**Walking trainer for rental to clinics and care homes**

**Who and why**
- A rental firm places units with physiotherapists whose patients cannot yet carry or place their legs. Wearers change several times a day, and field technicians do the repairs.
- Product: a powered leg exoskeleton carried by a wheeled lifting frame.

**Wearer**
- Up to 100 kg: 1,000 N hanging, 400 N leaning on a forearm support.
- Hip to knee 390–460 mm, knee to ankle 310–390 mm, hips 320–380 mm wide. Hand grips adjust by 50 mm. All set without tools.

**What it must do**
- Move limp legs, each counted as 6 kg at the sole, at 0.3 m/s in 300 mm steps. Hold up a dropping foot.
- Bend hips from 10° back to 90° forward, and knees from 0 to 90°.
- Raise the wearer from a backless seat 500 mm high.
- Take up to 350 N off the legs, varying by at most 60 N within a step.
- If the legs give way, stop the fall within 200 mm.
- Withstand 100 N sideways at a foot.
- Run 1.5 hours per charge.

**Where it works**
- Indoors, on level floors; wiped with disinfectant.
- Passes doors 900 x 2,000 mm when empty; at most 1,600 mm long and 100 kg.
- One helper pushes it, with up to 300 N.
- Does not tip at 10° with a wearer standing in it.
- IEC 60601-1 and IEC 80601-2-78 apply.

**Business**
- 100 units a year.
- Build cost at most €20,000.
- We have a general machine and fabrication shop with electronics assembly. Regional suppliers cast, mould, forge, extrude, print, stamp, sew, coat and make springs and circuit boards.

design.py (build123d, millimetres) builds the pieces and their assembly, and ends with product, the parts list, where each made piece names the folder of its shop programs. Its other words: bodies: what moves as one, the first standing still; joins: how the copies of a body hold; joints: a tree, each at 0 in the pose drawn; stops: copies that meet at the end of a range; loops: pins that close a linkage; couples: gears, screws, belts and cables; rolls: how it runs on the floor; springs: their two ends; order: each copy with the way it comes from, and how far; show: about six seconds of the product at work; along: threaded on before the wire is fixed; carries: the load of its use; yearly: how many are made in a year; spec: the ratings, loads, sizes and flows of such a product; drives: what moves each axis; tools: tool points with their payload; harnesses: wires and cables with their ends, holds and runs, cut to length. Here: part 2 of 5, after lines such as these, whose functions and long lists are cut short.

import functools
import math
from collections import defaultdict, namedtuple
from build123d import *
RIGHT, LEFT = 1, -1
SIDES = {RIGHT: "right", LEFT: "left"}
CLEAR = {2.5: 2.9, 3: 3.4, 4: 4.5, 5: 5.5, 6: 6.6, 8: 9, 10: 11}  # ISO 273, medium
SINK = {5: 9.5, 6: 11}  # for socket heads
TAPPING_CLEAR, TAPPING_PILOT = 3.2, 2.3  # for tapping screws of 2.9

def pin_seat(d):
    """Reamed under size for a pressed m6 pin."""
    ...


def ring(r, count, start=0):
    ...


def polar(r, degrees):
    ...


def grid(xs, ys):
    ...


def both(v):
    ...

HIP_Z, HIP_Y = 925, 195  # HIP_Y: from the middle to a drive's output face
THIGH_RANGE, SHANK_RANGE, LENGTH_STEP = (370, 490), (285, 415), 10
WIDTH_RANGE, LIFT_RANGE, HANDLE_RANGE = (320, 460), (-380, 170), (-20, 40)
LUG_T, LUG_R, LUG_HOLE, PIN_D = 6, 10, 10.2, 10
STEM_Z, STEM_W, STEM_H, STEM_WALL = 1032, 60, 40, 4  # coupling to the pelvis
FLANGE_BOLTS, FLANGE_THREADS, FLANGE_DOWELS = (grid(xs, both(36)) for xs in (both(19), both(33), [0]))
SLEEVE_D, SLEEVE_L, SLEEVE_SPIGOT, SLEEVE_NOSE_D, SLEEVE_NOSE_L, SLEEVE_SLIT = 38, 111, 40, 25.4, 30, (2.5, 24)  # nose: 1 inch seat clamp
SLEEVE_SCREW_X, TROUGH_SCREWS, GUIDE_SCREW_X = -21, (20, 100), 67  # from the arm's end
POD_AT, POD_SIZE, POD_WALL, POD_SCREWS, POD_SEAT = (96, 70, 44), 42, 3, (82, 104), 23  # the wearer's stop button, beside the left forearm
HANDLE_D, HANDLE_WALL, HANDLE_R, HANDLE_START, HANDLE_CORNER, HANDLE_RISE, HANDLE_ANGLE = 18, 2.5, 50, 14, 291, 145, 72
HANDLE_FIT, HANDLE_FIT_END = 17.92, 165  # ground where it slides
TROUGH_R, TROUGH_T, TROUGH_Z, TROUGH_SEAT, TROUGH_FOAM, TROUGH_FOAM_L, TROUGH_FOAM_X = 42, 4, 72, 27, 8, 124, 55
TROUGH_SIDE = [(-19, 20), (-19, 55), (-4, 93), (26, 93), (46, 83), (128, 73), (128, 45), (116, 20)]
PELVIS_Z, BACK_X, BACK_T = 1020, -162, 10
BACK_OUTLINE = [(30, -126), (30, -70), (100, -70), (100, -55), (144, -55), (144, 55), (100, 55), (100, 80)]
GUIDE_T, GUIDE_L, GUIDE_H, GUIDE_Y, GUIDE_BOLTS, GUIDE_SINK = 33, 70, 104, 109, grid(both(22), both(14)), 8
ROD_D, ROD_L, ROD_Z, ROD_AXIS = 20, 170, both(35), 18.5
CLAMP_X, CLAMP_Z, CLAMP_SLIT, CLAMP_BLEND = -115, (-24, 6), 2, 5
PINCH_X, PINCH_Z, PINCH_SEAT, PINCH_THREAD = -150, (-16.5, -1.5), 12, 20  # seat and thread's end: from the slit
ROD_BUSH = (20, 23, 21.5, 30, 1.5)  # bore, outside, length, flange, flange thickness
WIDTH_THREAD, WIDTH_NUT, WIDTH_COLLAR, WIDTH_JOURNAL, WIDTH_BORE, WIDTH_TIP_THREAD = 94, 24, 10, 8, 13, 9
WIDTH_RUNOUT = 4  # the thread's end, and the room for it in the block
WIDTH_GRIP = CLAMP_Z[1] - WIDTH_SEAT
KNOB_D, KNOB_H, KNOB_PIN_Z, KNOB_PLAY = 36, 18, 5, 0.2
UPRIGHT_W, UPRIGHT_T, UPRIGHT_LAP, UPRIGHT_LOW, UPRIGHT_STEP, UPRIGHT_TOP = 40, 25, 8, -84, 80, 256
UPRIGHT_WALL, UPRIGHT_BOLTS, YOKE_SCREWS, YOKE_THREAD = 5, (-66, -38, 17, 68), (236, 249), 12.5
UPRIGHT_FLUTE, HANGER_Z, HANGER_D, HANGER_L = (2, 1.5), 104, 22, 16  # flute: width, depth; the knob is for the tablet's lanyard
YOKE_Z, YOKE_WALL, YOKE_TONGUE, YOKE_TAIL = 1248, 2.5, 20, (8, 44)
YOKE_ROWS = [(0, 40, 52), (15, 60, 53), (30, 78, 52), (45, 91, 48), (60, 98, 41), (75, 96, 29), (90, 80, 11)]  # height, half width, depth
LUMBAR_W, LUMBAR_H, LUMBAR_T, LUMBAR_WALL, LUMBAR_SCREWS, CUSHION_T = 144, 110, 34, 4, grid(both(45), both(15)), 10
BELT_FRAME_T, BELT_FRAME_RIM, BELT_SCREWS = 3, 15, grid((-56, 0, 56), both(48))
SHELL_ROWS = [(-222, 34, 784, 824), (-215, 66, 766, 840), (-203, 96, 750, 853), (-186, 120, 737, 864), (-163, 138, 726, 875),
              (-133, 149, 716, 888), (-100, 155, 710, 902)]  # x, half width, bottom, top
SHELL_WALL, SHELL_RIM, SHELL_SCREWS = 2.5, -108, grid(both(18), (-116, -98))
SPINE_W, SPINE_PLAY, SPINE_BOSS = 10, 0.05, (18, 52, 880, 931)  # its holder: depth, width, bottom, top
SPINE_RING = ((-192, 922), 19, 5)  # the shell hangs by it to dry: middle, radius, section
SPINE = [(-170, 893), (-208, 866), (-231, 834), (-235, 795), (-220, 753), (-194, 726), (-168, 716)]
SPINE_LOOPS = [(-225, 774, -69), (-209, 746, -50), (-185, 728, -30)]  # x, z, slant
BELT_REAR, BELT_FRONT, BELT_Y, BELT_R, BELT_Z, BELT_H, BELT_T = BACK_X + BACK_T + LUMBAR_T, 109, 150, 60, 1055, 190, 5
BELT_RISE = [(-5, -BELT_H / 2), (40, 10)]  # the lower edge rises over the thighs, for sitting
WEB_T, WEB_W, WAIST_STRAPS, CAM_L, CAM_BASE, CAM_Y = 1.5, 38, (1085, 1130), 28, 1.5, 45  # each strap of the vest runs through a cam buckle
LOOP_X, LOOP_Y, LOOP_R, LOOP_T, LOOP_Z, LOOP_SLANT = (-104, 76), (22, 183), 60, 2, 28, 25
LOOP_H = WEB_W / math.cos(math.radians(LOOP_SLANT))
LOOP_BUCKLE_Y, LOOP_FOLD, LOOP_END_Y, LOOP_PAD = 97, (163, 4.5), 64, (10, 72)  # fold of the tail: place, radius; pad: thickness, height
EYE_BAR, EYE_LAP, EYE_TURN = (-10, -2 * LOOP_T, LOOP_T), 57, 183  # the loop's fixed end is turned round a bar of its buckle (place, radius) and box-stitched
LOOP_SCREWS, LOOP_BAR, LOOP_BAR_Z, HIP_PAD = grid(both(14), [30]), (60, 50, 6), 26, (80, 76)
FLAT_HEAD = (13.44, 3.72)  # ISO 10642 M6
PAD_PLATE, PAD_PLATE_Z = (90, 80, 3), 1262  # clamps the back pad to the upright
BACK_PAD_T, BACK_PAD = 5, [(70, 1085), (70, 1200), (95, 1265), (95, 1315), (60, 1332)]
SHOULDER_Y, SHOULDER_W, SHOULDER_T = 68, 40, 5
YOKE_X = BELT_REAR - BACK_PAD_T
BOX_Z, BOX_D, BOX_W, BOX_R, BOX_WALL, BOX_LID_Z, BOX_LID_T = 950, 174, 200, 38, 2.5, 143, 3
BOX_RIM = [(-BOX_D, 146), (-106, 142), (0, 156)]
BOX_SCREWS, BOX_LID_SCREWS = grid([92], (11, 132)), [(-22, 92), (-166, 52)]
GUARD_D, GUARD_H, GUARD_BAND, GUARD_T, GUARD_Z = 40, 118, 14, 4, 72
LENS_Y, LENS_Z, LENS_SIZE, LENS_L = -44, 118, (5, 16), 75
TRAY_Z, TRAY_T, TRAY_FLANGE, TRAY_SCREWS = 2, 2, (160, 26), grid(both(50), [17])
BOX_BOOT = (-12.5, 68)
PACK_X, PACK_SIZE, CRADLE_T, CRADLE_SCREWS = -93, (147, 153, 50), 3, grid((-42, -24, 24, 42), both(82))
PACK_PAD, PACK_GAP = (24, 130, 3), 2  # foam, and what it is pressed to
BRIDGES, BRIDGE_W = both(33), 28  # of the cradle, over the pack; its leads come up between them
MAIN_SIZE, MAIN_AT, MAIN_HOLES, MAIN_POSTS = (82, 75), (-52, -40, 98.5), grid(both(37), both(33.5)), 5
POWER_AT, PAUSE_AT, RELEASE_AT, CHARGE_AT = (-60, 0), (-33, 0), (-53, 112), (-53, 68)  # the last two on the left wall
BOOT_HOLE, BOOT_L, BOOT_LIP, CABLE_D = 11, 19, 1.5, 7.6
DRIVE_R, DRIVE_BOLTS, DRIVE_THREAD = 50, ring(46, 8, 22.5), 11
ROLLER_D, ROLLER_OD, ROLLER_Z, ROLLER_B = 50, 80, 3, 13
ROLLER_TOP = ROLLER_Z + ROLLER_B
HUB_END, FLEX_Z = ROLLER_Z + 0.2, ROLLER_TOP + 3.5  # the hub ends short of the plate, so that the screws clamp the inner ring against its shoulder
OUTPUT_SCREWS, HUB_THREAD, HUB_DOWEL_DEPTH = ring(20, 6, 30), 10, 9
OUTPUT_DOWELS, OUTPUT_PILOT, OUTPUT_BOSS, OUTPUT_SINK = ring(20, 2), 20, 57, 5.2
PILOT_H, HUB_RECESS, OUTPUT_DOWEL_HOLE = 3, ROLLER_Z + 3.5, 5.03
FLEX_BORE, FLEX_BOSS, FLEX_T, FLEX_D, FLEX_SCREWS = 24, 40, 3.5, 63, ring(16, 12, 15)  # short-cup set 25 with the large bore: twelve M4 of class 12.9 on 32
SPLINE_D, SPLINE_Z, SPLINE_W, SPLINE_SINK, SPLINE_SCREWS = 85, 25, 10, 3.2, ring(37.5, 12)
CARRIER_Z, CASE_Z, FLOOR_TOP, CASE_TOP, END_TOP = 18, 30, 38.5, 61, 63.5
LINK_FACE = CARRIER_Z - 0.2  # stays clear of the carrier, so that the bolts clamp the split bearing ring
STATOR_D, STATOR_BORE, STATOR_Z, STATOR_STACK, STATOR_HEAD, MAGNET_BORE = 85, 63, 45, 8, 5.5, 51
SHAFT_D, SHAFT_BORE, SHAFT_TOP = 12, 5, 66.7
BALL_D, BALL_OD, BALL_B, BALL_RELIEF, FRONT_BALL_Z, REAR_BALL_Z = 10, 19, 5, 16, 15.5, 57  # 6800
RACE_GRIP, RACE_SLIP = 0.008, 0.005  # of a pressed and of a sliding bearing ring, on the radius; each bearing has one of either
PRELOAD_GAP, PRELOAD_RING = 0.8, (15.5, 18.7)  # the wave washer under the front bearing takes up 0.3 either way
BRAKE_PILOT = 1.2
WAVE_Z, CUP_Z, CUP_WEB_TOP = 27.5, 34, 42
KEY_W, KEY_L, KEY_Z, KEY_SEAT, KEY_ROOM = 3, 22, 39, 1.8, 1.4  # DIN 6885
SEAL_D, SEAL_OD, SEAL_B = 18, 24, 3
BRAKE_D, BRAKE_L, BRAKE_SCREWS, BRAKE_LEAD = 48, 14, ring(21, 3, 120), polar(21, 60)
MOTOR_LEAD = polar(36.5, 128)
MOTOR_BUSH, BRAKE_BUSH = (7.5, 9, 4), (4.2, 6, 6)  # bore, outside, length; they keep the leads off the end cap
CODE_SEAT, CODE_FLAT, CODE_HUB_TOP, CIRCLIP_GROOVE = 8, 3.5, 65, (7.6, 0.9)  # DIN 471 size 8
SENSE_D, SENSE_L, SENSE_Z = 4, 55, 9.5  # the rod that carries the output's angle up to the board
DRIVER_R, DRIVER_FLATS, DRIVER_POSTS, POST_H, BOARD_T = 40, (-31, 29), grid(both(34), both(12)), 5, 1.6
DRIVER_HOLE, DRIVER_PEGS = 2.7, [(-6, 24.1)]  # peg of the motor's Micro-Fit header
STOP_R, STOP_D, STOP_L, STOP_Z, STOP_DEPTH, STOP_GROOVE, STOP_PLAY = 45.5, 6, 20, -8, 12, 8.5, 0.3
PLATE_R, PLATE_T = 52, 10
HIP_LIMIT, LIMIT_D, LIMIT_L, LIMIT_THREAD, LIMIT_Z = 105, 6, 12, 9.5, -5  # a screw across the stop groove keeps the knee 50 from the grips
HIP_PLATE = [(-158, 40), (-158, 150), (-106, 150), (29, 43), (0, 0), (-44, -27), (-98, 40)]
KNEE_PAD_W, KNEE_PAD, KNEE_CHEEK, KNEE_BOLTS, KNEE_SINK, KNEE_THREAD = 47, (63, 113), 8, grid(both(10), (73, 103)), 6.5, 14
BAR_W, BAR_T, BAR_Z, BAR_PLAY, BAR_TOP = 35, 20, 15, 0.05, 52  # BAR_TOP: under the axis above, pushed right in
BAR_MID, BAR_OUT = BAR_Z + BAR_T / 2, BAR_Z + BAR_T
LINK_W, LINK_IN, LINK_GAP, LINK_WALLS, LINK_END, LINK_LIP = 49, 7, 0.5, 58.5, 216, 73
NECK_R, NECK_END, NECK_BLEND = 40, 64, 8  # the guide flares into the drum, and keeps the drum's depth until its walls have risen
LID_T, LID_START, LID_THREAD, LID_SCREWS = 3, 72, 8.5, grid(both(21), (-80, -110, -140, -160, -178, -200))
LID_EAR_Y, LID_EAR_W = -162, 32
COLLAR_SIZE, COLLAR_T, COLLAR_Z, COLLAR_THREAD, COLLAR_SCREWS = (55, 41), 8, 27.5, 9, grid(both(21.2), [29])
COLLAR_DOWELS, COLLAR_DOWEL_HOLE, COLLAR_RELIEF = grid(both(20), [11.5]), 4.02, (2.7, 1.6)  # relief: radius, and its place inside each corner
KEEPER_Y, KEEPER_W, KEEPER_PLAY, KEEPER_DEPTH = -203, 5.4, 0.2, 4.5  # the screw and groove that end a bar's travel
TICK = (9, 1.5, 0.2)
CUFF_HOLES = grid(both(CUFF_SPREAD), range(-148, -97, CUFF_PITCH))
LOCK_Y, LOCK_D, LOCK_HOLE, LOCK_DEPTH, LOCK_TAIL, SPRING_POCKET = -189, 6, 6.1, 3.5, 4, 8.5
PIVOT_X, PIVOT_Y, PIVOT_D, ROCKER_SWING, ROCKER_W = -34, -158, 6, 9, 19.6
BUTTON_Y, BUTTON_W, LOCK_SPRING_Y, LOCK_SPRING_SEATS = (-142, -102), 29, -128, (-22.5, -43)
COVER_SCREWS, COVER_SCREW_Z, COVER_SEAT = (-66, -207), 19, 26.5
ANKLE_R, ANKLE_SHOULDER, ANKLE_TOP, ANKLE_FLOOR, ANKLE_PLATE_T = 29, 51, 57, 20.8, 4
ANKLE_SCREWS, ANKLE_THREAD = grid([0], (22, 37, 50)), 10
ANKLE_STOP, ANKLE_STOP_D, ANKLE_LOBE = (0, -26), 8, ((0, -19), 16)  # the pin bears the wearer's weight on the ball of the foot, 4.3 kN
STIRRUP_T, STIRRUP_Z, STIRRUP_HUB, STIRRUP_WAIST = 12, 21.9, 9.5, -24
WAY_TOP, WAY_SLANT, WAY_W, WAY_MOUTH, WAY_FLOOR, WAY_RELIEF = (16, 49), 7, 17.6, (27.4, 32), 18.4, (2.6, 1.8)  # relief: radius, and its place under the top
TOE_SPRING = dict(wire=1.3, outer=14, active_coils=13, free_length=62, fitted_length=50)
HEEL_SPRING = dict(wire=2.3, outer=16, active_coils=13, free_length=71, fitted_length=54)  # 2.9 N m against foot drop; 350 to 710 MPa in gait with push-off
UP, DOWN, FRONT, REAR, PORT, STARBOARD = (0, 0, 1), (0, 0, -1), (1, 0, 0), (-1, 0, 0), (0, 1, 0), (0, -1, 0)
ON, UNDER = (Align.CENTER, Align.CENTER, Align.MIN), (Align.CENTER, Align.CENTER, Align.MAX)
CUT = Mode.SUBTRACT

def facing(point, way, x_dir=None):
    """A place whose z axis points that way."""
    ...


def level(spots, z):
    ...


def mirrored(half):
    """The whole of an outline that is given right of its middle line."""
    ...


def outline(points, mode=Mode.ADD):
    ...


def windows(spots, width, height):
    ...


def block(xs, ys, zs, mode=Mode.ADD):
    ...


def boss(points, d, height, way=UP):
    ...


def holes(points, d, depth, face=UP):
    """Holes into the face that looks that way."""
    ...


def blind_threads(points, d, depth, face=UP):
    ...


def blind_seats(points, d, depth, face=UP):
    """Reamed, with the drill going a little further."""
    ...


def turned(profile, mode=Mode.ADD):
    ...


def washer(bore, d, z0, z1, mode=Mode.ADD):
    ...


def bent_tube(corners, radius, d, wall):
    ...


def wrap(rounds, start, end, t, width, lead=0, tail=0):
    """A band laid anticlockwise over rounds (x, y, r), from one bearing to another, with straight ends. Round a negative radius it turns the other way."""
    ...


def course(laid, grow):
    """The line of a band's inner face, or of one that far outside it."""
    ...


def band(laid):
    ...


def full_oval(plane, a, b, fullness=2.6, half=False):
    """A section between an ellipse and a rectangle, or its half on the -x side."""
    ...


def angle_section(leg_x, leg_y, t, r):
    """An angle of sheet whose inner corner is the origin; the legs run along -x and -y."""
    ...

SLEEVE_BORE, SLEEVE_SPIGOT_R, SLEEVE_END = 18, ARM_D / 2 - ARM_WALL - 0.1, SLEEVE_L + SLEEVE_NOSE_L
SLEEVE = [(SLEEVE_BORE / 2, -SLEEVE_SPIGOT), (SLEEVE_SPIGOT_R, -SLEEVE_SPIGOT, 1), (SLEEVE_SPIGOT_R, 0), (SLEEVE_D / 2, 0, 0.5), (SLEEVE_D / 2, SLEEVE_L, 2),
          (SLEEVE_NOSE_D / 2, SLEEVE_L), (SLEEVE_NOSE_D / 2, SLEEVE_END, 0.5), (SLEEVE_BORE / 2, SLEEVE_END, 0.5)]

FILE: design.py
def make_handle_sleeve():
    """Along z from the arm's end; y is up."""
    with BuildPart() as sleeve:
        turned(SLEEVE)
        with BuildSketch(Plane.XZ):
            with Locations((0, SLEEVE_END)):
                SlotOverall(2 * SLEEVE_SLIT[1], SLEEVE_SLIT[0], rotation=90)
        extrude(amount=-SLEEVE_D, mode=CUT)
        holes([(0, SLEEVE_D / 2, SLEEVE_SCREW_X)], 5, SLEEVE_D, PORT)
        holes([(0, SLEEVE_D / 2, z) for z in TROUGH_SCREWS], 5, SLEEVE_D / 2, PORT)
        holes([(SLEEVE_D / 2, 0, GUIDE_SCREW_X)], 5, SLEEVE_D, FRONT)
        holes([(SLEEVE_D / 2, 0, z) for z in POD_SCREWS], 5, SLEEVE_D / 2, FRONT)
    return sleeve.part


HANDLE_WAY = (*polar(1, HANDLE_ANGLE), 0)
HANDLE_PATH = [(HANDLE_START, 0, 0), (HANDLE_CORNER, 0, 0), tuple(Vector(HANDLE_CORNER, 0, 0) + Vector(HANDLE_WAY) * HANDLE_RISE)]
HANDLE_SLOT = (GUIDE_SCREW_X - HANDLE_RANGE[1] + KEEPER_PLAY, GUIDE_SCREW_X - HANDLE_RANGE[0] - KEEPER_PLAY)


def make_handle():
    """Along x from the arm's end; y is up. The guide screw runs in its slot."""
    with BuildPart() as handle:
        bent_tube(HANDLE_PATH, HANDLE_R, HANDLE_D, HANDLE_WALL)
        with BuildSketch(Plane.YZ):
            Circle(HANDLE_D)
            Circle(HANDLE_FIT / 2, mode=CUT)
        extrude(amount=HANDLE_FIT_END, mode=CUT)
        with BuildSketch():
            with Locations((sum(HANDLE_SLOT) / 2, 0)):
                SlotCenterToCenter(HANDLE_SLOT[1] - HANDLE_SLOT[0], KEEPER_W)
        extrude(amount=HANDLE_D, both=True, mode=CUT)
    return handle.part


def make_forearm_trough():
    """Along x from the arm's end, over the sleeve's axis."""
    outer = TROUGH_R + TROUGH_T
    with BuildPart() as trough:
        with BuildSketch(Plane.XZ) as side:
            outline(TROUGH_SIDE)
            fillet(side.vertices(), 8)
        extrude(amount=outer, both=True)
        with BuildSketch(Plane.YZ):
            with Locations((0, TROUGH_Z + outer)):
                SlotCenterToCenter(2 * outer, 2 * outer, rotation=90)
        extrude(amount=SLEEVE_END, both=True, mode=Mode.INTERSECT)
        with BuildSketch(Plane.XY.offset(SLEEVE_D / 2 - 5)):
            for x, length in zip(TROUGH_SCREWS, (38, 16)):
                with Locations((x, 0)):
                    RectangleRounded(length, 28, 4)
        extrude(amount=TROUGH_R / 2)
        with BuildSketch(Plane.YZ):
            Circle(SLEEVE_D / 2)
            with Locations((0, TROUGH_Z + outer)):
                SlotCenterToCenter(2 * outer, 2 * TROUGH_R, rotation=90)
        extrude(amount=SLEEVE_END, both=True, mode=CUT)
        seats = [(x, 0, TROUGH_Z) for x in TROUGH_SCREWS]
        holes(seats, CLEAR[5], TROUGH_Z)
        holes(seats, 10.5, TROUGH_Z - TROUGH_SEAT)
    return trough.part


FOREARM_LINER = wrap([(0, 0, TROUGH_R - TROUGH_FOAM)], 182, 358, TROUGH_FOAM, TROUGH_FOAM_L)


def make_forearm_liner():
    return band(FOREARM_LINER)


def make_stop_pod():
    """Along x from the left arm's end. It saddles the sleeve, and is open below."""
    (x, y, top), half, low = POD_AT, POD_SIZE / 2, -13
    with BuildPart() as pod:
        block((x - half, x + half), (y - half, y + half), (low, top))
        fillet(pod.edges().filter_by(Axis.Z) + pod.edges().group_by(Axis.Z)[-1], 4)
        block((x - half, SLEEVE_L), (0, y), both(low))
        holes([(SLEEVE_L, 0, 0)], SLEEVE_D, SLEEVE_L, FRONT)
        holes([(x, y, top)], 16.2, POD_WALL)
        holes([(x, y, top - POD_WALL)], POD_SIZE - 2 * POD_WALL, top - low)
        seats = [(along, y + half, 0) for along in POD_SCREWS]
        holes(seats, CLEAR[5], y + half, PORT)
        holes(seats, 10, y + half - POD_SEAT, PORT)
    return pod.part


# ---------------------------------------------------------------- Pelvis, back and vest

STEM_BOLTS = [(x, y + STEM_Z - PELVIS_Z) for x, y in FLANGE_THREADS]
STEM_DOWELS = [(x, y + STEM_Z - PELVIS_Z) for x, y in FLANGE_DOWELS]
BACK_THREADS = [(grid([0], UPRIGHT_BOLTS) + [(y + a, b) for y in both(GUIDE_Y) for a, b in GUIDE_BOLTS], 6), (LUMBAR_SCREWS, 5),
                ([(y, BOX_Z + TRAY_Z + z - PELVIS_Z) for y, z in TRAY_SCREWS], 4)]
BACK_HOLES = [(STEM_BOLTS, CLEAR[8]), (SHELL_SCREWS, CLEAR[5]), ([(side * y, BOX_Z + z - PELVIS_Z) for y, z in BOX_SCREWS for side in SIDES], 3.9)]


def make_back_plate():
    with BuildPart() as plate:
        with BuildSketch() as blank:
            outline(mirrored(BACK_OUTLINE))
            fillet(blank.vertices(), 5)
        extrude(amount=BACK_T)
        for spots, d in (*BACK_THREADS, *BACK_HOLES, (STEM_DOWELS, pin_seat(6))):
            holes(level(spots, BACK_T), d, BACK_T)
    return plate.part


def make_guide_block():
    """Two rods and the width screw run along x; +x is outboard."""
    with BuildPart() as guide:
        with BuildSketch():
            RectangleRounded(GUIDE_L, GUIDE_H, 1.5)
        extrude(amount=GUIDE_T)
        holes([(GUIDE_L / 2, y, ROD_AXIS) for y in ROD_Z], ROD_BUSH[1], GUIDE_L, FRONT)
        holes([(GUIDE_L / 2, 0, ROD_AXIS)], 10, GUIDE_L, FRONT)
        holes([(GUIDE_L / 2, 0, ROD_AXIS)], CLEAR[10], WIDTH_RUNOUT, FRONT)
        holes([(-GUIDE_L / 2, 0, ROD_AXIS)], WIDTH_BORE, GUIDE_L - WIDTH_NUT, REAR)
        holes(level(GUIDE_BOLTS, GUIDE_T), CLEAR[6], GUIDE_T)
        holes(level(GUIDE_BOLTS, GUIDE_T), SINK[6], GUIDE_SINK)
    return guide.part


ROD = [(0, 0), (ROD_D / 2 - 0.02, 0, 1), (ROD_D / 2 - 0.02, ROD_L, 0.5), (0, ROD_L)]


def make_guide_rod():
    with BuildPart() as rod:
        turned(ROD)
    return rod.part


WIDTH_END = -WIDTH_COLLAR - WIDTH_THREAD
WIDTH_SCREW = [(0, WIDTH_END), (5, WIDTH_END, 1), (5, -WIDTH_COLLAR), (8, -WIDTH_COLLAR, 0.3), (8, 0, 0.3), (WIDTH_JOURNAL / 2 - 0.03, 0),
               (WIDTH_JOURNAL / 2 - 0.03, WIDTH_GRIP + 12, 0.5), (0, WIDTH_GRIP + 12)]


def make_width_screw():
    """M10; the collar bears on the hip plate at z = 0. It ends the travel inward, a washer on the tip outward."""
    with BuildPart() as screw:
        turned(WIDTH_SCREW)
        blind_threads([(0, 0, WIDTH_END)], 4, WIDTH_TIP_THREAD, DOWN)
        holes([(WIDTH_JOURNAL / 2, 0, WIDTH_GRIP + KNOB_PLAY + KNOB_PIN_Z)], pin_seat(3), WIDTH_JOURNAL, FRONT)
    return screw.part


def make_width_knob():
    with BuildPart() as knob:
        turned([(0, 0), (9, 0), (9, KNOB_H / 2), (KNOB_D / 2, KNOB_H / 2, 1), (KNOB_D / 2, KNOB_H, 2), (0, KNOB_H)])
        holes(level(ring(KNOB_D / 2 + 2, 7), KNOB_H), 10, KNOB_H)
        holes([(0, 0, 0)], WIDTH_JOURNAL + 0.1, 13, DOWN)
        holes([(9, 0, KNOB_PIN_Z)], CLEAR[3], 18, FRONT)
    return knob.part


FLUTE_Z, HANGER_SEAT = UPRIGHT_LAP / 2, (0, HANGER_Z, UPRIGHT_LAP - UPRIGHT_T)


def make_back_upright():
    """Its lap lies on the back plate's front face, z = 0."""
    with BuildPart() as bar:
        with BuildSketch(Plane.XY.offset(UPRIGHT_LAP)):
            with Locations((0, (UPRIGHT_LOW + UPRIGHT_TOP) / 2)):
                RectangleRounded(UPRIGHT_W, UPRIGHT_TOP - UPRIGHT_LOW, 6)
        extrude(amount=-UPRIGHT_T)
        block(both(UPRIGHT_W), (UPRIGHT_LOW, UPRIGHT_STEP), (-UPRIGHT_T, 0), CUT)
        with BuildSketch(Plane.XY.offset(UPRIGHT_LAP)):
            with Locations((0, (UPRIGHT_STEP + YOKE_SCREWS[0]) / 2)):
                RectangleRounded(UPRIGHT_W - 2 * UPRIGHT_WALL, YOKE_SCREWS[0] - UPRIGHT_STEP - 30, 8)
        extrude(amount=UPRIGHT_WALL - UPRIGHT_T, mode=CUT)
        for side in SIDES:
            block((side * (UPRIGHT_W / 2 - UPRIGHT_FLUTE[1]), side * UPRIGHT_W), both(UPRIGHT_TOP), (FLUTE_Z - UPRIGHT_FLUTE[0], FLUTE_Z), CUT)
        holes([HANGER_SEAT], 5, UPRIGHT_WALL, DOWN)
        holes([(0, y, UPRIGHT_LAP) for y in UPRIGHT_BOLTS], CLEAR[6], UPRIGHT_LAP)
        blind_threads([(0, y, UPRIGHT_LAP) for y in YOKE_SCREWS], 5, YOKE_THREAD)
    return bar.part


YOKE_SEAT = BACK_X + BACK_T + UPRIGHT_LAP - YOKE_X


def make_shoulder_yoke():
    """A half shell, open toward the back pad at x = 0, with a socket for the upright."""
    socket = PELVIS_Z + UPRIGHT_TOP - YOKE_Z
    with BuildPart() as yoke:
        loft([full_oval(Plane.XY.offset(z), depth, half, 3, half=True) for z, half, depth in YOKE_ROWS])
        inner = [(z + YOKE_WALL * (1 - z / 40), half - 1.8 * YOKE_WALL, depth - 1.4 * YOKE_WALL) for z, half, depth in YOKE_ROWS]
        loft([full_oval(Plane.XY.offset(z), depth, half, 3) for z, half, depth in inner], mode=CUT)
        block((YOKE_SEAT - UPRIGHT_T - 2, 0), both(UPRIGHT_W / 2 + 3), (0, socket + 3))
        boss([(YOKE_SEAT - UPRIGHT_T / 2, -UPRIGHT_W / 2 - 3, 0)], YOKE_TONGUE, UPRIGHT_W + 6, PORT)
        with BuildSketch(Plane.XZ):  # a tail runs down the upright's back
            outline([(YOKE_SEAT - UPRIGHT_T - x, z) for x, z in ((0, 1), (YOKE_TAIL[0], 1), (YOKE_TAIL[0] - 1, 8 - YOKE_TAIL[1]), (3, -YOKE_TAIL[1]), (0, -YOKE_TAIL[1]))])
        extrude(amount=UPRIGHT_W / 2 - 2, both=True)
        block((YOKE_SEAT - UPRIGHT_T - 0.3, YOKE_SEAT), both(UPRIGHT_W / 2 + 0.3), (-YOKE_TAIL[1], socket), CUT)
        holes([(0, 0, PELVIS_Z + z - YOKE_Z) for z in YOKE_SCREWS], CLEAR[5], -YOKE_SEAT, FRONT)
    return yoke.part


LUMBAR_POST = [(CLEAR[5] / 2, 0), (7.5, 0, 0.4), (7.5, LUMBAR_T - LUMBAR_WALL, 0.4), (CLEAR[5] / 2, LUMBAR_T - LUMBAR_WALL)]


def make_lumbar_post():
    with BuildPart() as post:
        turned(LUMBAR_POST)
    return post.part


def lumbar_outline(rim=0):
    with BuildSketch() as blank:
        RectangleRounded(LUMBAR_W, LUMBAR_H, 12)
        if rim:
            windows([(0, 0)], LUMBAR_W - 2 * rim, LUMBAR_H - 2 * rim)
    return blank.sketch


def make_lumbar_plate():
    """Stands on four posts over the upright and the guide rods, and carries the belt."""
    with BuildPart() as plate:
        extrude(lumbar_outline(), LUMBAR_WALL)
        holes(level(LUMBAR_SCREWS, LUMBAR_WALL), CLEAR[5], LUMBAR_WALL)
        holes(level(BELT_SCREWS, LUMBAR_WALL), 4, LUMBAR_WALL)
    return plate.part


def make_belt_frame():
    """Clamps the belt all round the lumbar plate's edge."""
    with BuildPart() as frame:
        extrude(lumbar_outline(BELT_FRAME_RIM), BELT_FRAME_T)
        holes(level(BELT_SCREWS, BELT_FRAME_T), CLEAR[4], BELT_FRAME_T)
    return frame.part


def make_lumbar_cushion():
    with BuildPart() as cushion:
        extrude(lumbar_outline(), CUSHION_T)
        holes(level(BELT_SCREWS, CUSHION_T), 8, CUSHION_T)
    return cushion.part


@functools.cache
def shell_body():
    with BuildPart() as body:
        loft([full_oval(Plane(origin=(x, 0, (low + high) / 2 - HIP_Z), x_dir=PORT, z_dir=FRONT), half, (high - low) / 2) for x, half, low, high in SHELL_ROWS])
    return body.part


@functools.cache
def shell_room():
    with BuildPart() as room:
        add(shell_body())
        offset(amount=-SHELL_WALL)
    return room.part


SPINE_INSERTS = [(BACK_X, y, PELVIS_Z + z - HIP_Z) for y, z in SHELL_SCREWS]


def make_pelvic_shell():
    """Moulded spacer fabric: it cups the buttocks, and folds on a seat. The origin lies on the hip axis."""
    with BuildPart() as shell:
        add(shell_body())
        add(shell_room(), mode=CUT)
        split(bisect_by=Plane.YZ.offset(SHELL_RIM), keep=Keep.BOTTOM)
    return shell.part


def make_shell_spine():
    """A slotted rib of firm foam that keeps the shell in shape, and folds with it."""
    outer = [(x, z - HIP_Z) for x, z in SPINE]
    tops, bottoms = ([(row[0] - (1 if k else SPINE_PLAY), row[edge] + lift - HIP_Z) for k, row in enumerate(SHELL_ROWS[:5])] for edge, lift in ((3, 2), (2, -2)))
    with BuildPart() as spine:
        with BuildSketch(Plane.XZ):
            with BuildLine():
                for points in (outer, tops, bottoms):
                    Spline(*points)
                for ends in ((outer[0], tops[-1]), (tops[0], bottoms[0]), (bottoms[-1], outer[-1])):
                    Line(*ends)
            make_face()
            for x, z, angle in SPINE_LOOPS:
                with Locations((x, z - HIP_Z)):
                    SlotOverall(23, 7.2, rotation=angle, mode=CUT)
        extrude(amount=SPINE_W / 2, both=True)
    return spine.part


def make_spine_holder():
    """The lowest hard piece behind the wearer: it stays 45 over a seat."""
    depth, width, low, high = SPINE_BOSS
    with BuildPart() as holder:
        block((BACK_X - depth, BACK_X), both(width / 2), (low - HIP_Z, high - HIP_Z))
        (x, z), r, d = SPINE_RING
        with Locations(facing((x, 0, z - HIP_Z), PORT)):
            Torus(r, d / 2)
        add(make_shell_spine(), mode=CUT)
        holes(SPINE_INSERTS, 6, 9, FRONT)
    return holder.part


BELT_CORNERS = [(BELT_FRONT - BELT_T - BELT_R, BELT_Y - BELT_T - BELT_R), (BELT_REAR + BELT_T + BELT_R, BELT_Y - BELT_T - BELT_R)]
BELT = wrap([(x, y, BELT_R) for x, y in BELT_CORNERS] + [(x, -y, BELT_R) for x, y in BELT_CORNERS[::-1]], 0, 0, BELT_T, BELT_H, lead=BELT_CORNERS[0][1] - 3, tail=BELT_CORNERS[0][1] - 3)
BELT_EYES = [([(BELT_REAR, y, PELVIS_Z + z - BELT_Z) for y, z in spots], d) for spots, d in ((LUMBAR_SCREWS, 10), (BELT_SCREWS, CLEAR[4]))]
BUCKLE_STRAP = wrap([(*BELT_CORNERS[0], BELT_R + BELT_T)], 0, 90, WEB_T, WEB_W, lead=BELT_CORNERS[0][1] - CAM_Y + CAM_L / 2, tail=80)
WAIST_STRAP = wrap([(BELT_CORNERS[0][0], side * BELT_CORNERS[0][1], BELT_R + BELT_T + lift) for side, lift in ((-1, 0), (1, 4.5))], 270, 90, WEB_T, WEB_W, lead=80, tail=110)
CHEST, SHOULDER = (41, 0, BELT_FRONT - BELT_T - WEB_T - 41), (BELT_REAR + SHOULDER_T + 50, 152, 50)  # rounds, from the belt's top edge
CHEST_STRAP = wrap([CHEST, (*SHOULDER[:2], SHOULDER[2] + SHOULDER_T + CAM_BASE)], 0, 150, WEB_T, WEB_W, lead=45, tail=5)
CHEST_BEARING, SHOULDER_REACH = CHEST_STRAP.arcs[1][3], 160
SHOULDER_STRAP = wrap([SHOULDER], CHEST_BEARING, 180, SHOULDER_T, SHOULDER_W, lead=SHOULDER_REACH, tail=40)
LOOP_OVER, LOOP_BEND = LOOP_X[1] + LOOP_T + CAM_BASE, LOOP_X[1] - LOOP_BAR[0] / 2  # where the tail lies over the buckle's end; the radius off the bar
LOOP_ROUNDS = [(LOOP_BAR[0] / 2, LOOP_Y[1] - LOOP_BEND, LOOP_BEND), (LOOP_X[0] + LOOP_R, LOOP_Y[1] - LOOP_R, LOOP_R), (LOOP_X[0] + LOOP_R, LOOP_Y[0] + LOOP_R, LOOP_R),
               (LOOP_OVER - LOOP_R, LOOP_Y[0] + LOOP_R, LOOP_R), (LOOP_OVER + LOOP_T + LOOP_FOLD[1], LOOP_FOLD[0], -LOOP_T - LOOP_FOLD[1])]
LEG_LOOP = wrap(LOOP_ROUNDS, 0, 180, LOOP_T, 4 * LOOP_H, lead=LOOP_ROUNDS[0][1] - LOOP_BUCKLE_Y, tail=LOOP_FOLD[0] - LOOP_END_Y)
GROIN_PAD = wrap([(x, y, r - LOOP_PAD[0]) for x, y, r in LOOP_ROUNDS[2:4]], 180, 355, LOOP_PAD[0], 3 * LOOP_PAD[1], lead=35)
BUCKLE_EYE = wrap([EYE_BAR], 90, 90 + EYE_TURN, LOOP_T, WEB_W, lead=CAM_L, tail=EYE_LAP)
LOOP_EYES = [(x, LOOP_Y[1], z) for x, z in LOOP_SCREWS]


def make_waist_belt():
    with BuildPart() as belt:
        add(band(BELT))
        with BuildSketch(Plane.XZ):
            outline(BELT_RISE + [(BELT_FRONT, z) for _, z in BELT_RISE[::-1]])
        extrude(amount=BELT_Y, both=True, mode=CUT)
        for points, d in BELT_EYES:
            holes(points, d, BELT_T, REAR)
    return belt.part


def make_waist_strap():
    return band(WAIST_STRAP)


def make_shoulder_strap():
    return band(SHOULDER_STRAP)


def make_buckle_strap():
    return band(BUCKLE_STRAP)


def make_chest_strap():
    return band(CHEST_STRAP)


def loop_height(y):
    return LOOP_Z + (y - LOOP_Y[1]) * math.tan(math.radians(LOOP_SLANT))


def buckle_plane(side):
    """On a loop's outer face, x along the webbing."""
    return Plane((-side * (LOOP_X[1] + LOOP_T), LOOP_BUCKLE_Y, loop_height(LOOP_BUCKLE_Y)), (0, *polar(1, LOOP_SLANT)), (-side, 0, 0))


def slanted_band(laid, height):
    """It falls from the hip plate to the groin."""
    with BuildPart() as slant:
        with BuildSketch(Plane.YZ):
            outline([(y, loop_height(y) + z) for y, z in ((0, -height / 2), (HIP_Y, -height / 2), (HIP_Y, height / 2), (0, height / 2))])
        extrude(amount=HIP_Y, both=True)
    walls = [Pos(0, 0, -laid.width / 2) * Face.extrude(edge, (0, 0, laid.width)) for edge in course(laid, laid.t / 2)[0]]
    with BuildPart() as strip:
        thicken([(wall & slant.part).faces()[0] for wall in walls], laid.t / 2, both=True)
    return strip.part


def make_leg_loop_left():
    """The wearer sits in it, so that the hip plate carries the weight."""
    with BuildPart() as loop:
        add(slanted_band(LEG_LOOP, LOOP_H))
        add(buckle_plane(LEFT) * Rot(90, 0, 0) * band(BUCKLE_EYE))
        holes(LOOP_EYES, CLEAR[6], LOOP_T, STARBOARD)
    return loop.part


def make_leg_loop_right():
    return left_hand(make_leg_loop_left())


def make_loop_pad_left():
    return slanted_band(GROIN_PAD, LOOP_PAD[1])


def make_loop_pad_right():
    return left_hand(make_loop_pad_left())


LOOP_BAR_HOLES = [(x, z - LOOP_BAR_Z) for x, z in LOOP_SCREWS]


def make_loop_bar():
    """Clamps the loop's whole width to the hip plate, and carries the hip cushion."""
    length, height, t = LOOP_BAR
    with BuildPart() as bar:
        with BuildSketch():
            RectangleRounded(length, height, 4)
        extrude(amount=t)
        with Locations(*level(LOOP_BAR_HOLES, t)):
            CounterSinkHole(CLEAR[6] / 2, FLAT_HEAD[0] / 2, counter_sink_angle=90)
    return bar.part


def make_hip_cushion():
    """Its eyes pass a key."""
    with BuildPart() as cushion:
        with BuildSketch():
            RectangleRounded(*HIP_PAD, 15)
        extrude(amount=CUSHION_T)
        holes(level(LOOP_BAR_HOLES, CUSHION_T), 8, CUSHION_T)
    return cushion.part


def pad_eyes(middle, z):
    return [(0, PELVIS_Z + height - middle, z) for height in YOKE_SCREWS]


def pad_layer(t, eye):
    with BuildPart() as layer:
        with BuildSketch():
            RectangleRounded(*PAD_PLATE[:2], 15)
        extrude(amount=t)
        holes(pad_eyes(PAD_PLATE_Z, t), eye, t)
    return layer.part


def make_pad_plate():
    return pad_layer(PAD_PLATE[2], CLEAR[5])


def make_pad_cushion():
    return pad_layer(CUSHION_T, 10)


def make_back_pad():
    with BuildPart() as pad:
        with BuildSketch() as blank:
            outline(mirrored([(y, z - YOKE_Z) for y, z in BACK_PAD]))
            fillet(blank.vertices(), 15)
        extrude(amount=BACK_PAD_T)
        holes(pad_eyes(YOKE_Z, BACK_PAD_T), CLEAR[5], BACK_PAD_T)
    return pad.part


# ---------------------------------------------------------------- Control box

def box_plan(inset, z=0, front=0):
    with BuildSketch(Plane.XY.offset(z)) as plan:
        outline([(-front, inset - BOX_W / 2), (-front, BOX_W / 2 - inset), (inset - BOX_D, BOX_W / 2 - inset), (inset - BOX_D, inset - BOX_W / 2)])
        fillet(plan.vertices().group_by(Axis.X)[0], BOX_R - inset)
    return plan.sketch

def box_half(side):
    top = BOX_RIM[-1][1]
    with BuildPart() as half:
        extrude(box_plan(0), top)
        extrude(box_plan(BOX_WALL), top, mode=CUT)
        with BuildSketch(Plane.XZ):
            with BuildLine():
                ThreePointArc(*BOX_RIM)
                Polyline(BOX_RIM[-1], (0, top + 5), (-BOX_D, top + 5), BOX_RIM[0])
            make_face()
        extrude(amount=BOX_W, both=True, mode=CUT)
        block((-BOX_D, 0), (-side * 0.2, side * BOX_W), (0, top), CUT)
        block((-BOX_D, 0), both(STEM_W / 2 + 1), (STEM_Z - BOX_Z - STEM_H / 2 - 1, STEM_Z - BOX_Z + STEM_H / 2 + 1), CUT)
        fronts, tops = [(0, -side * y, z) for y, z in BOX_SCREWS], [(x, -side * y, BOX_LID_Z) for x, y in BOX_LID_SCREWS]
        boss(fronts, 12, 13, REAR)
        boss(tops, 12, 11, DOWN)
        holes(fronts, 2.8, 11, FRONT)
        holes(tops, TAPPING_PILOT, 9)
        if side == LEFT:
            for (x, z), d in ((RELEASE_AT, 16.2), (CHARGE_AT, 12.2)):
                holes([(x, BOX_W / 2, z)], d, BOX_WALL, PORT)
        else:
            with BuildSketch(Plane.YZ.offset(-BOX_D)):
                with Locations((LENS_Y, LENS_Z)):
                    RectangleRounded(LENS_SIZE[0] + 0.2, LENS_SIZE[1] + 0.2, 2.1)
            extrude(amount=BOX_WALL, mode=CUT)
    return half.part


def make_box_half_right():
    return box_half(RIGHT)


def make_box_half_left():
    return box_half(LEFT)


def make_lamp_lens():
    """Reaches in to the main board, and brings its light out."""
    with BuildPart() as lens:
        with BuildSketch():
            RectangleRounded(*LENS_SIZE, 2)
        extrude(amount=LENS_L)
    return lens.part


def make_box_guard():
    with BuildPart() as guard:
        with BuildSketch():
            RectangleRounded(2 * GUARD_D, GUARD_H, GUARD_BAND + 4)
            RectangleRounded(2 * (GUARD_D - GUARD_BAND), GUARD_H - 2 * GUARD_BAND, 4, mode=CUT)
        extrude(amount=GUARD_T)
        fillet(guard.edges().group_by(Axis.Z)[-1], GUARD_T - 1)
        split(bisect_by=Plane.YZ, keep=Keep.BOTTOM)
    return guard.part


def make_box_panel():
    with BuildPart() as panel:
        extrude(box_plan(BOX_WALL + 0.4, front=0.4), BOX_LID_T)
        holes([(x, side * y, BOX_LID_T) for x, y in BOX_LID_SCREWS for side in SIDES], 3.2, BOX_LID_T)
        holes([(*POWER_AT, BOX_LID_T)], 12.2, BOX_LID_T)
        holes([(*PAUSE_AT, BOX_LID_T)], 16.2, BOX_LID_T)
    return panel.part


TRAY_CORNER = Plane(origin=(-TRAY_T, 0, TRAY_T), x_dir=FRONT, z_dir=PORT)


def tray_floor():
    return box_plan(BOX_WALL + 0.4, front=3 * TRAY_T)


def make_box_tray():
    width, height = TRAY_FLANGE
    with BuildPart() as tray:
        extrude(tray_floor(), TRAY_T)
        extrude(TRAY_CORNER * angle_section(4 * TRAY_T, height - TRAY_T, TRAY_T, TRAY_T), width / 2, both=True)
        holes([(BOX_BOOT[0], y, TRAY_T) for y in both(BOX_BOOT[1])], BOOT_HOLE, TRAY_T)
        holes([(PACK_X + x, y, TRAY_T) for x, y in CRADLE_SCREWS], TAPPING_CLEAR, TRAY_T)
        holes([(0, y, z) for y, z in TRAY_SCREWS], CLEAR[4], TRAY_T, FRONT)
    return tray.part


def make_battery_cradle():
    """Holds the pack down on the tray and carries the main board."""
    (depth, length), height, t = PACK_SIZE[:2], PACK_SIZE[2] + PACK_GAP, CRADLE_T
    x, y, z = MAIN_AT[0] - PACK_X, MAIN_AT[1], MAIN_AT[2] - TRAY_Z - TRAY_T
    wall = y + MAIN_POSTS
    with BuildPart() as cradle:
        block(both(depth / 2 + 2.8), (y - 6, -y), (height - 6, height + t))
        for bridge in BRIDGES:
            block((bridge - BRIDGE_W / 2, bridge + BRIDGE_W / 2), both(length / 2 + 10), (0, height + t))
        block(both(depth / 2 + 0.6), both(length / 2 + 0.6), (0, height), CUT)
        block((x - MAIN_SIZE[0] / 2, x + MAIN_SIZE[0] / 2), (wall, wall + t), (height, z + MAIN_SIZE[1] / 2))
        posts = [(x + a, y, z + b) for a, b in MAIN_HOLES]
        boss(posts, 7, MAIN_POSTS, PORT)
        holes(posts, TAPPING_PILOT, MAIN_POSTS + t, STARBOARD)
        holes(level(CRADLE_SCREWS, 0), TAPPING_PILOT, 10, DOWN)
    return cradle.part


def make_battery_pad():
    with BuildPart() as pad:
        Box(*PACK_PAD, align=ON)
    return pad.part


def make_main_board():
    with BuildPart() as board:
        with BuildSketch():
            RectangleRounded(*MAIN_SIZE, 3)
        extrude(amount=BOARD_T)
        holes(level(MAIN_HOLES, BOARD_T), TAPPING_CLEAR, BOARD_T)
    return board.part


# ---------------------------------------------------------------- Joint drive, alike at hips and knees

PRELOAD_Z = FRONT_BALL_Z - PRELOAD_GAP
HUB = [(pin_seat(SENSE_D) / 2, HUB_RECESS), (OUTPUT_PILOT / 2, HUB_RECESS), (OUTPUT_PILOT / 2, HUB_END, 0.5), (ROLLER_D / 2 + RACE_GRIP, HUB_END, 0.5), (ROLLER_D / 2 + RACE_GRIP, ROLLER_TOP),
       (OUTPUT_BOSS / 2, ROLLER_TOP), (OUTPUT_BOSS / 2, FLEX_Z), (FLEX_BORE / 2, FLEX_Z), (FLEX_BORE / 2, FLEX_Z + 2.5, 0.4),
       (BALL_OD / 2 + RACE_SLIP, FLEX_Z + 2.5, 0.4), (BALL_OD / 2 + RACE_SLIP, PRELOAD_Z), (pin_seat(SENSE_D) / 2, PRELOAD_Z)]


def make_output_hub():
    with BuildPart() as hub:
        turned(HUB)
        blind_threads(level(FLEX_SCREWS, FLEX_Z), 4, HUB_THREAD)
        blind_threads(level(OUTPUT_SCREWS, HUB_END), 5, HUB_THREAD, DOWN)
        blind_seats(level(OUTPUT_DOWELS, HUB_END), pin_seat(5), HUB_DOWEL_DEPTH, DOWN)
    return hub.part


CARRIER = [(FLEX_D / 2 + 2, ROLLER_TOP, 0.3), (ROLLER_OD / 2 - 0.01, ROLLER_TOP, 0.3), (ROLLER_OD / 2 - 0.01, CARRIER_Z), (DRIVE_R, CARRIER_Z, 0.3), (DRIVE_R, CASE_Z, 0.3),
           (SPLINE_D / 2 + 0.01, CASE_Z, 0.3), (SPLINE_D / 2 + 0.01, SPLINE_Z), (FLEX_D / 2 + 2, SPLINE_Z, 0.3)]


def make_spline_carrier():
    """Clamps the output bearing's outer ring and centres the circular spline on it. Both its faces are set with flange sealant."""
    with BuildPart() as carrier:
        turned(CARRIER)
        holes(level(SPLINE_SCREWS, SPLINE_Z), 3, SPLINE_Z)
        holes(level(DRIVE_BOLTS, CASE_Z), CLEAR[4], CASE_Z)
    return carrier.part


FLOOR_Z = SPLINE_Z + SPLINE_W + 0.2
CASE = [(SPLINE_D / 2 + 0.01, CASE_Z, 0.3), (DRIVE_R, CASE_Z, 0.3), (DRIVE_R, CASE_TOP, 0.3), (STATOR_D / 2 + 0.03, CASE_TOP, 0.3), (STATOR_D / 2 + 0.03, STATOR_Z),
        (STATOR_D / 2 - 1.5, STATOR_Z), (STATOR_D / 2 - 1.5, FLOOR_TOP), (SEAL_OD / 2, FLOOR_TOP, 0.3), (SEAL_OD / 2, FLOOR_Z), (SPLINE_D / 2 + 0.01, FLOOR_Z)]


def make_motor_case():
    with BuildPart() as case:
        turned(CASE)
        holes(level(DRIVE_BOLTS, CASE_TOP), CLEAR[4], CASE_TOP)
    return case.part


REAR_SEAT_TOP, PILOT_Z = REAR_BALL_Z + BALL_B, REAR_BALL_Z - BRAKE_PILOT
END_CAP = [(BALL_OD / 2 - RACE_GRIP, REAR_BALL_Z, 0.4), (BRAKE_D / 2 + 0.03, REAR_BALL_Z), (BRAKE_D / 2 + 0.03, PILOT_Z, 0.3), (BRAKE_D / 2 + 2, PILOT_Z, 0.3), (BRAKE_D / 2 + 2, CASE_TOP - 1.5),
           (STATOR_D / 2, CASE_TOP - 1.5, 0.3), (STATOR_D / 2, CASE_TOP), (DRIVE_R, CASE_TOP), (DRIVE_R, END_TOP, 0.4), (BALL_RELIEF / 2, END_TOP, 0.3), (BALL_RELIEF / 2, REAR_SEAT_TOP),
           (BALL_OD / 2 - RACE_GRIP, REAR_SEAT_TOP)]
END_CAP_HOLES = [(DRIVE_BOLTS, CLEAR[4]), (BRAKE_SCREWS, CLEAR[2.5]), ([MOTOR_LEAD], MOTOR_BUSH[1] + 0.1), ([BRAKE_LEAD], BRAKE_BUSH[1] + 0.1)]


def make_end_cap():
    with BuildPart() as cap:
        turned(END_CAP)
        for spots, d in (*END_CAP_HOLES, (DRIVER_POSTS, 2.5)):
            holes(level(spots, END_TOP), d, END_TOP)
    return cap.part


JOURNAL_R, REAR_JOURNAL_R, CODE_STEP = BALL_D / 2 + RACE_GRIP / 2, BALL_D / 2 - RACE_SLIP, REAR_SEAT_TOP - 0.3
SHAFT = [(SHAFT_BORE / 2, FRONT_BALL_Z), (JOURNAL_R, FRONT_BALL_Z, 0.4), (JOURNAL_R, FRONT_BALL_Z + BALL_B), (SHAFT_D / 2, FRONT_BALL_Z + BALL_B), (SHAFT_D / 2, WAVE_Z - 3),
         (7.5, WAVE_Z - 3, 0.3), (7.5, WAVE_Z), (SHAFT_D / 2, WAVE_Z), (SHAFT_D / 2, REAR_BALL_Z, 0.3), (REAR_JOURNAL_R, REAR_BALL_Z), (REAR_JOURNAL_R, CODE_STEP, 0.3),
         (CODE_SEAT / 2, CODE_STEP), (CODE_SEAT / 2, SHAFT_TOP, 0.3), (SHAFT_BORE / 2, SHAFT_TOP)]


def key_outline():
    with BuildSketch(Plane.YZ.offset(SHAFT_D / 2 - KEY_SEAT)) as slot:
        with Locations((0, KEY_Z)):
            SlotOverall(KEY_L, KEY_W, rotation=90)
    return slot.sketch


def keyway():
    block((0, SHAFT_D / 2 + KEY_ROOM), both(KEY_W / 2), (0, SHAFT_TOP), CUT)


def make_rotor_shaft():
    with BuildPart() as shaft:
        turned(SHAFT)
        extrude(key_outline(), KEY_W, mode=CUT)
        washer(CIRCLIP_GROOVE[0], SHAFT_D, CODE_HUB_TOP, CODE_HUB_TOP + CIRCLIP_GROOVE[1], CUT)
        block((CODE_FLAT, SHAFT_D), both(SHAFT_D), (REAR_SEAT_TOP, SHAFT_TOP), CUT)  # clocks the code disc
    return shaft.part


MAGNET_Z = (STATOR_Z - 2, STATOR_Z + STATOR_STACK + 2)
CUP = [(SHAFT_D / 2 + 0.01, CUP_Z, 0.3), (SEAL_D / 2, CUP_Z, 0.6), (SEAL_D / 2, FLOOR_TOP + 1), (MAGNET_BORE / 2 + 1.5, FLOOR_TOP + 1, 0.3), (MAGNET_BORE / 2 + 1.5, MAGNET_Z[0]),
       (MAGNET_BORE / 2 - 0.02, MAGNET_Z[0]), (MAGNET_BORE / 2 - 0.02, MAGNET_Z[1], 0.5), (BRAKE_D / 2 + 0.4, MAGNET_Z[1], 0.3), (BRAKE_D / 2 + 0.4, CUP_WEB_TOP), (SHAFT_D / 2 + 0.01, CUP_WEB_TOP)]


def make_rotor_cup():
    """Carries the magnet ring; the brake lies inside it, and the seal runs on its hub."""
    with BuildPart() as cup:
        turned(CUP)
        keyway()
    return cup.part


def make_driver_board():
    with BuildPart() as board:
        with BuildSketch():
            Circle(DRIVER_R)
            outline(mirrored([(DRIVER_R + 1, y) for y in DRIVER_FLATS]), Mode.INTERSECT)
        extrude(amount=BOARD_T)
        holes(level(DRIVER_POSTS, BOARD_T), DRIVER_HOLE, BOARD_T)
        holes(level(DRIVER_PEGS, BOARD_T), 3, BOARD_T)
    return board.part


# ---------------------------------------------------------------- Links

LINK_TOP = BAR_OUT + BAR_PLAY


def link_outline():
    with BuildSketch(Plane.XY.offset(LINK_GAP)) as plan:
        Circle(DRIVE_R)
        Rectangle(LINK_W, LINK_END, align=(Align.CENTER, Align.MAX))
        fillet(plan.vertices().filter_by_position(Axis.Y, -DRIVE_R, -LINK_W / 2), NECK_R)
    return plan.sketch


def make_link_body():
    """Housing of the output bearing and guide of the bar in one; alike on thighs and shanks, right and left."""
    half = LINK_W / 2
    with BuildPart() as link:
        extrude(link_outline(), LINK_TOP - LINK_GAP)
        with BuildSketch(Plane.XZ) as drive_room:
            outline([(0, LINK_FACE), (LINK_WALLS, LINK_FACE), (LINK_WALLS, END_TOP), (0, END_TOP)])
            fillet(drive_room.vertices().sort_by_distance((LINK_WALLS, LINK_FACE, 0))[0], NECK_BLEND)
        revolve(axis=Axis.Z, mode=CUT)
        with BuildSketch(Plane.YZ):
            with Locations((-NECK_END, LINK_IN)):
                RectangleRounded(LINK_END, LINK_TOP, NECK_BLEND, align=Align.MAX)
        extrude(amount=DRIVE_R, both=True, mode=CUT)
        with BuildSketch(Plane.XY.offset(BAR_Z - BAR_PLAY)):
            with Locations((0, 5.5 - BAR_TOP)):
                RectangleRounded(BAR_W + 2 * BAR_PLAY, LINK_END, 5.5, align=(Align.CENTER, Align.MAX))
        extrude(amount=LINK_TOP, mode=CUT)
        turned([(0, 0), (LINK_LIP / 2, 0), (LINK_LIP / 2, ROLLER_Z), (ROLLER_OD / 2, ROLLER_Z), (ROLLER_OD / 2, LINK_FACE), (0, LINK_FACE)], CUT)
        blind_threads(level(DRIVE_BOLTS, LINK_FACE), 4, DRIVE_THREAD)
        blind_threads(level(LID_SCREWS, LINK_TOP), 3, LID_THREAD)
        blind_seats([(0, -STOP_R, LINK_GAP)], pin_seat(STOP_D), STOP_DEPTH, DOWN)
        holes(level([*CUFF_HOLES, (0, KEEPER_Y)], BAR_Z), 5, BAR_Z)
        blind_threads([(x, -LINK_END, z) for x, z in COLLAR_SCREWS], 3, COLLAR_THREAD, STARBOARD)
        blind_seats([(x, -LINK_END, z) for x, z in COLLAR_DOWELS], pin_seat(4), COLLAR_THREAD, STARBOARD)
        holes([(half, LOCK_Y, BAR_MID)], LOCK_D, LINK_W, FRONT)
        holes([(half, y, COVER_SCREW_Z) for y in COVER_SCREWS], 3, LINK_W, FRONT)
        for side in SIDES:
            holes([(side * half, LOCK_SPRING_Y, BAR_MID)], SPRING_POCKET, half + LOCK_SPRING_SEATS[0], (side, 0, 0))
    return link.part


def make_guide_lid():
    """Closes the guide; its ear carries the rocker's pivot."""
    with BuildPart() as lid:
        with BuildSketch():
            with Locations((0, -(LID_START + LINK_END - 0.5) / 2)):
                RectangleRounded(LINK_W, LINK_END - 0.5 - LID_START, 2)
            with Locations((PIVOT_X / 2, LID_EAR_Y)):
                RectangleRounded(2 * PIVOT_D - PIVOT_X, LID_EAR_W, PIVOT_D)
        extrude(amount=LID_T)
        holes(level(LID_SCREWS + [(PIVOT_X, PIVOT_Y)], LID_T), CLEAR[3], LID_T)
    return lid.part


def make_sleeve_collar():
    """A closed ring on two dowels: it guides the bar at the link's mouth and takes the prying load off the lid. y is the link's z."""
    r, inset = COLLAR_RELIEF
    with BuildPart() as collar:
        with BuildSketch() as blank:
            with Locations((0, COLLAR_Z)):
                Rectangle(*COLLAR_SIZE)
            fillet(blank.vertices().group_by(Axis.Y)[-1], 10)
            fillet(blank.vertices().group_by(Axis.Y)[0], 3)
            with Locations((0, BAR_MID)):
                Rectangle(BAR_W + 2 * BAR_PLAY, BAR_T + 2 * BAR_PLAY, mode=CUT)
                with GridLocations(BAR_W - 2 * inset, BAR_T - 2 * inset, 2, 2):
                    Circle(r, mode=CUT)
        extrude(amount=COLLAR_T)
        holes(level(COLLAR_SCREWS, COLLAR_T), CLEAR[3], COLLAR_T)
        holes(level(COLLAR_DOWELS, COLLAR_T), COLLAR_DOWEL_HOLE, COLLAR_T)
    return collar.part


def bar_settings(lengths):
    """Lock holes, keeper groove and scale of a bar, measured from the joint at its lower end."""
    for side in SIDES:
        holes(lock_holes(lengths, side), LOCK_HOLE, LOCK_DEPTH, (side, 0, 0))
    with BuildSketch(Plane.XY.offset(BAR_Z)) as groove:
        with Locations((0, sum(lengths) / 2 + KEEPER_Y)):
            SlotCenterToCenter(lengths[1] - lengths[0] - 2 * KEEPER_PLAY, KEEPER_W, rotation=90)
    extrude(groove.sketch, KEEPER_DEPTH, mode=CUT)
    with BuildSketch(Plane.XY.offset(BAR_OUT)) as ticks:
        with Locations(*scale_ticks(lengths)):
            SlotOverall(*TICK[:2])
    extrude(ticks.sketch, -TICK[2], mode=CUT)


def lock_holes(lengths, side):
    return [(side * BAR_W / 2, length + LOCK_Y, BAR_MID) for length in range(lengths[0], lengths[1] + 1, LENGTH_STEP)]


def scale_ticks(lengths):
    """Read at the collar's lower face."""
    return [(0, length - LINK_END - COLLAR_T) for length in range(lengths[0], lengths[1] + 1, LENGTH_STEP)]


def make_thigh_bar():
    with BuildPart() as bar:
        with BuildSketch(Plane.XY.offset(BAR_Z)) as plan:
            outline(mirrored([(BAR_W / 2, KNEE_PAD[0]), (BAR_W / 2, THIGH_RANGE[0] - BAR_TOP)]))
            chamfer(plan.vertices(), 1)
        extrude(amount=BAR_T)
        bar_settings(THIGH_RANGE)
        holes(level(KNEE_BOLTS, BAR_OUT), CLEAR[6], BAR_T)
        holes(level(KNEE_BOLTS, BAR_OUT), SINK[6], KNEE_SINK)
    return bar.part


def ankle_outline(z):
    with BuildSketch(Plane.XY.offset(z)) as plan:
        outline(mirrored([(ANKLE_R, 0), (ANKLE_R, ANKLE_SHOULDER), (BAR_W / 2, ANKLE_TOP)]))
        Circle(ANKLE_R)
        with Locations(ANKLE_LOBE[0]):
            Circle(ANKLE_LOBE[1])
        fillet([v for v in plan.vertices() if v.Y < ANKLE_LOBE[0][1] - 1 and abs(v.X) > 1], 12)
    return plan.sketch


def in_way(end, down, out=0):
    """A point of the front (1) or rear (-1) spring's way, from the middle of its top."""
    (x, y), (c, s) = WAY_TOP, polar(1, WAY_SLANT)
    return end * (x + down * s + out * c), y - down * c + out * s


ANKLE_SPRINGS = {"Heel spring": (-1, HEEL_SPRING["fitted_length"]), "Toe spring": (1, TOE_SPRING["fitted_length"])}


def make_shank_bar():
    """Its lower end houses the stirrup and the ankle springs."""
    r, under = WAY_RELIEF
    with BuildPart() as bar:
        with BuildSketch(Plane.XY.offset(BAR_Z)) as plan:
            outline(mirrored([(BAR_W / 2, 0), (BAR_W / 2, SHANK_RANGE[0] - BAR_TOP)]))
            chamfer(plan.vertices().group_by(Axis.Y)[-1], 1)
            add(ankle_outline(0))
            fillet(plan.vertices().filter_by_position(Axis.Y, ANKLE_TOP - 1, ANKLE_TOP + 1), 7.2)
        extrude(amount=BAR_T)
        block(both(ANKLE_R), (-2 * ANKLE_R, STIRRUP_HUB + 3), (ANKLE_FLOOR, BAR_OUT), CUT)
        with BuildSketch(Plane.XY.offset(WAY_FLOOR)):
            for end in SIDES:
                top = [in_way(end, under, -WAY_W / 2), *[in_way(end, 0, out) for out in both(WAY_W / 2 - r)], in_way(end, under, WAY_W / 2)]
                below = [WAY_MOUTH, (2 * ANKLE_R, WAY_MOUTH[1]), (2 * ANKLE_R, -2 * ANKLE_R), (STIRRUP_HUB, -2 * ANKLE_R), (STIRRUP_HUB, 0)]
                outline(top + [(end * x, y) for x, y in below])
                with Locations(*[in_way(end, under, out) for out in both(WAY_W / 2 - r)]):
                    Circle(r)
        extrude(amount=BAR_T, mode=CUT)
        bar_settings(SHANK_RANGE)
        holes([(0, 0, BAR_OUT)], PIN_D, BAR_T)
        holes([(*ANKLE_STOP, BAR_OUT)], pin_seat(ANKLE_STOP_D), BAR_T)
        blind_threads(level(ANKLE_SCREWS, BAR_OUT), 5, ANKLE_THREAD)
    return bar.part


def make_ankle_plate():
    with BuildPart() as plate:
        extrude(ankle_outline(0), ANKLE_PLATE_T)
        for spots, d in ((ANKLE_SCREWS, CLEAR[5]), ([(0, 0)], PIN_D), ([ANKLE_STOP], ANKLE_STOP_D + 0.1)):
            holes(level(spots, ANKLE_PLATE_T), d, ANKLE_PLATE_T)
    return plate.part


def stop_slot(r, d, *ends):
    """The way of a stop pin, which meets it at these angles from straight down."""
    play, (low, high) = math.degrees(STOP_PLAY / r), sorted(ends)
    with BuildSketch() as slot:
        SlotArc(Edge.make_three_point_arc(*[polar(r, a - 90) for a in (low + play, (low + high) / 2, high - play)]), d + 2 * STOP_PLAY)
    return slot.sketch


def output_seat(side, low, high):
    """Pilot, screws and dowels for a drive's hub, and the groove whose ends stop the link at these angles, closed against fingers."""
    boss([(0, 0, 0)], OUTPUT_BOSS, ROLLER_Z)
    boss([(0, 0, ROLLER_Z)], OUTPUT_PILOT - 0.04, PILOT_H)
    holes(level(OUTPUT_SCREWS, ROLLER_Z), CLEAR[5], ROLLER_Z + PLATE_T)
    holes(level(OUTPUT_SCREWS, -PLATE_T), SINK[5], OUTPUT_SINK, DOWN)
    holes(level(OUTPUT_DOWELS, ROLLER_Z), OUTPUT_DOWEL_HOLE, ROLLER_Z + PLATE_T)
    extrude(stop_slot(STOP_R, STOP_D, side * low, side * high), STOP_GROOVE, DOWN, mode=CUT)


def limit_seat(side):
    """A point of the hip plate's rim, and the way out."""
    x, y = polar(1, HIP_LIMIT - 90 + math.degrees(math.asin((STOP_D + LIMIT_D) / 2 / STOP_R)))
    return (side * x * PLATE_R, y * PLATE_R, LIMIT_Z), (side * x, y, 0)


def pinch_screws(side, lift=0):
    """For each rod the seats of its two screws, or points that far above them, and the way out."""
    return [([(side * PINCH_X, PELVIS_Z - HIP_Z + y + out * (PINCH_SEAT + lift), z) for z in PINCH_Z], (0, out, 0)) for y, out in zip(ROD_Z, both(1))]


def hip_outline(side):
    with BuildSketch() as plan:
        outline([(side * x, y) for x, y in HIP_PLATE])
        fillet(plan.vertices().sort_by_distance((side * HIP_PLATE[-1][0], HIP_PLATE[-1][1], 0))[0], 22)
        fillet([v for v in plan.vertices() if side * v.X < CLAMP_X or v.Y > PLATE_R], 9)
        Circle(PLATE_R)
    return plan.sketch
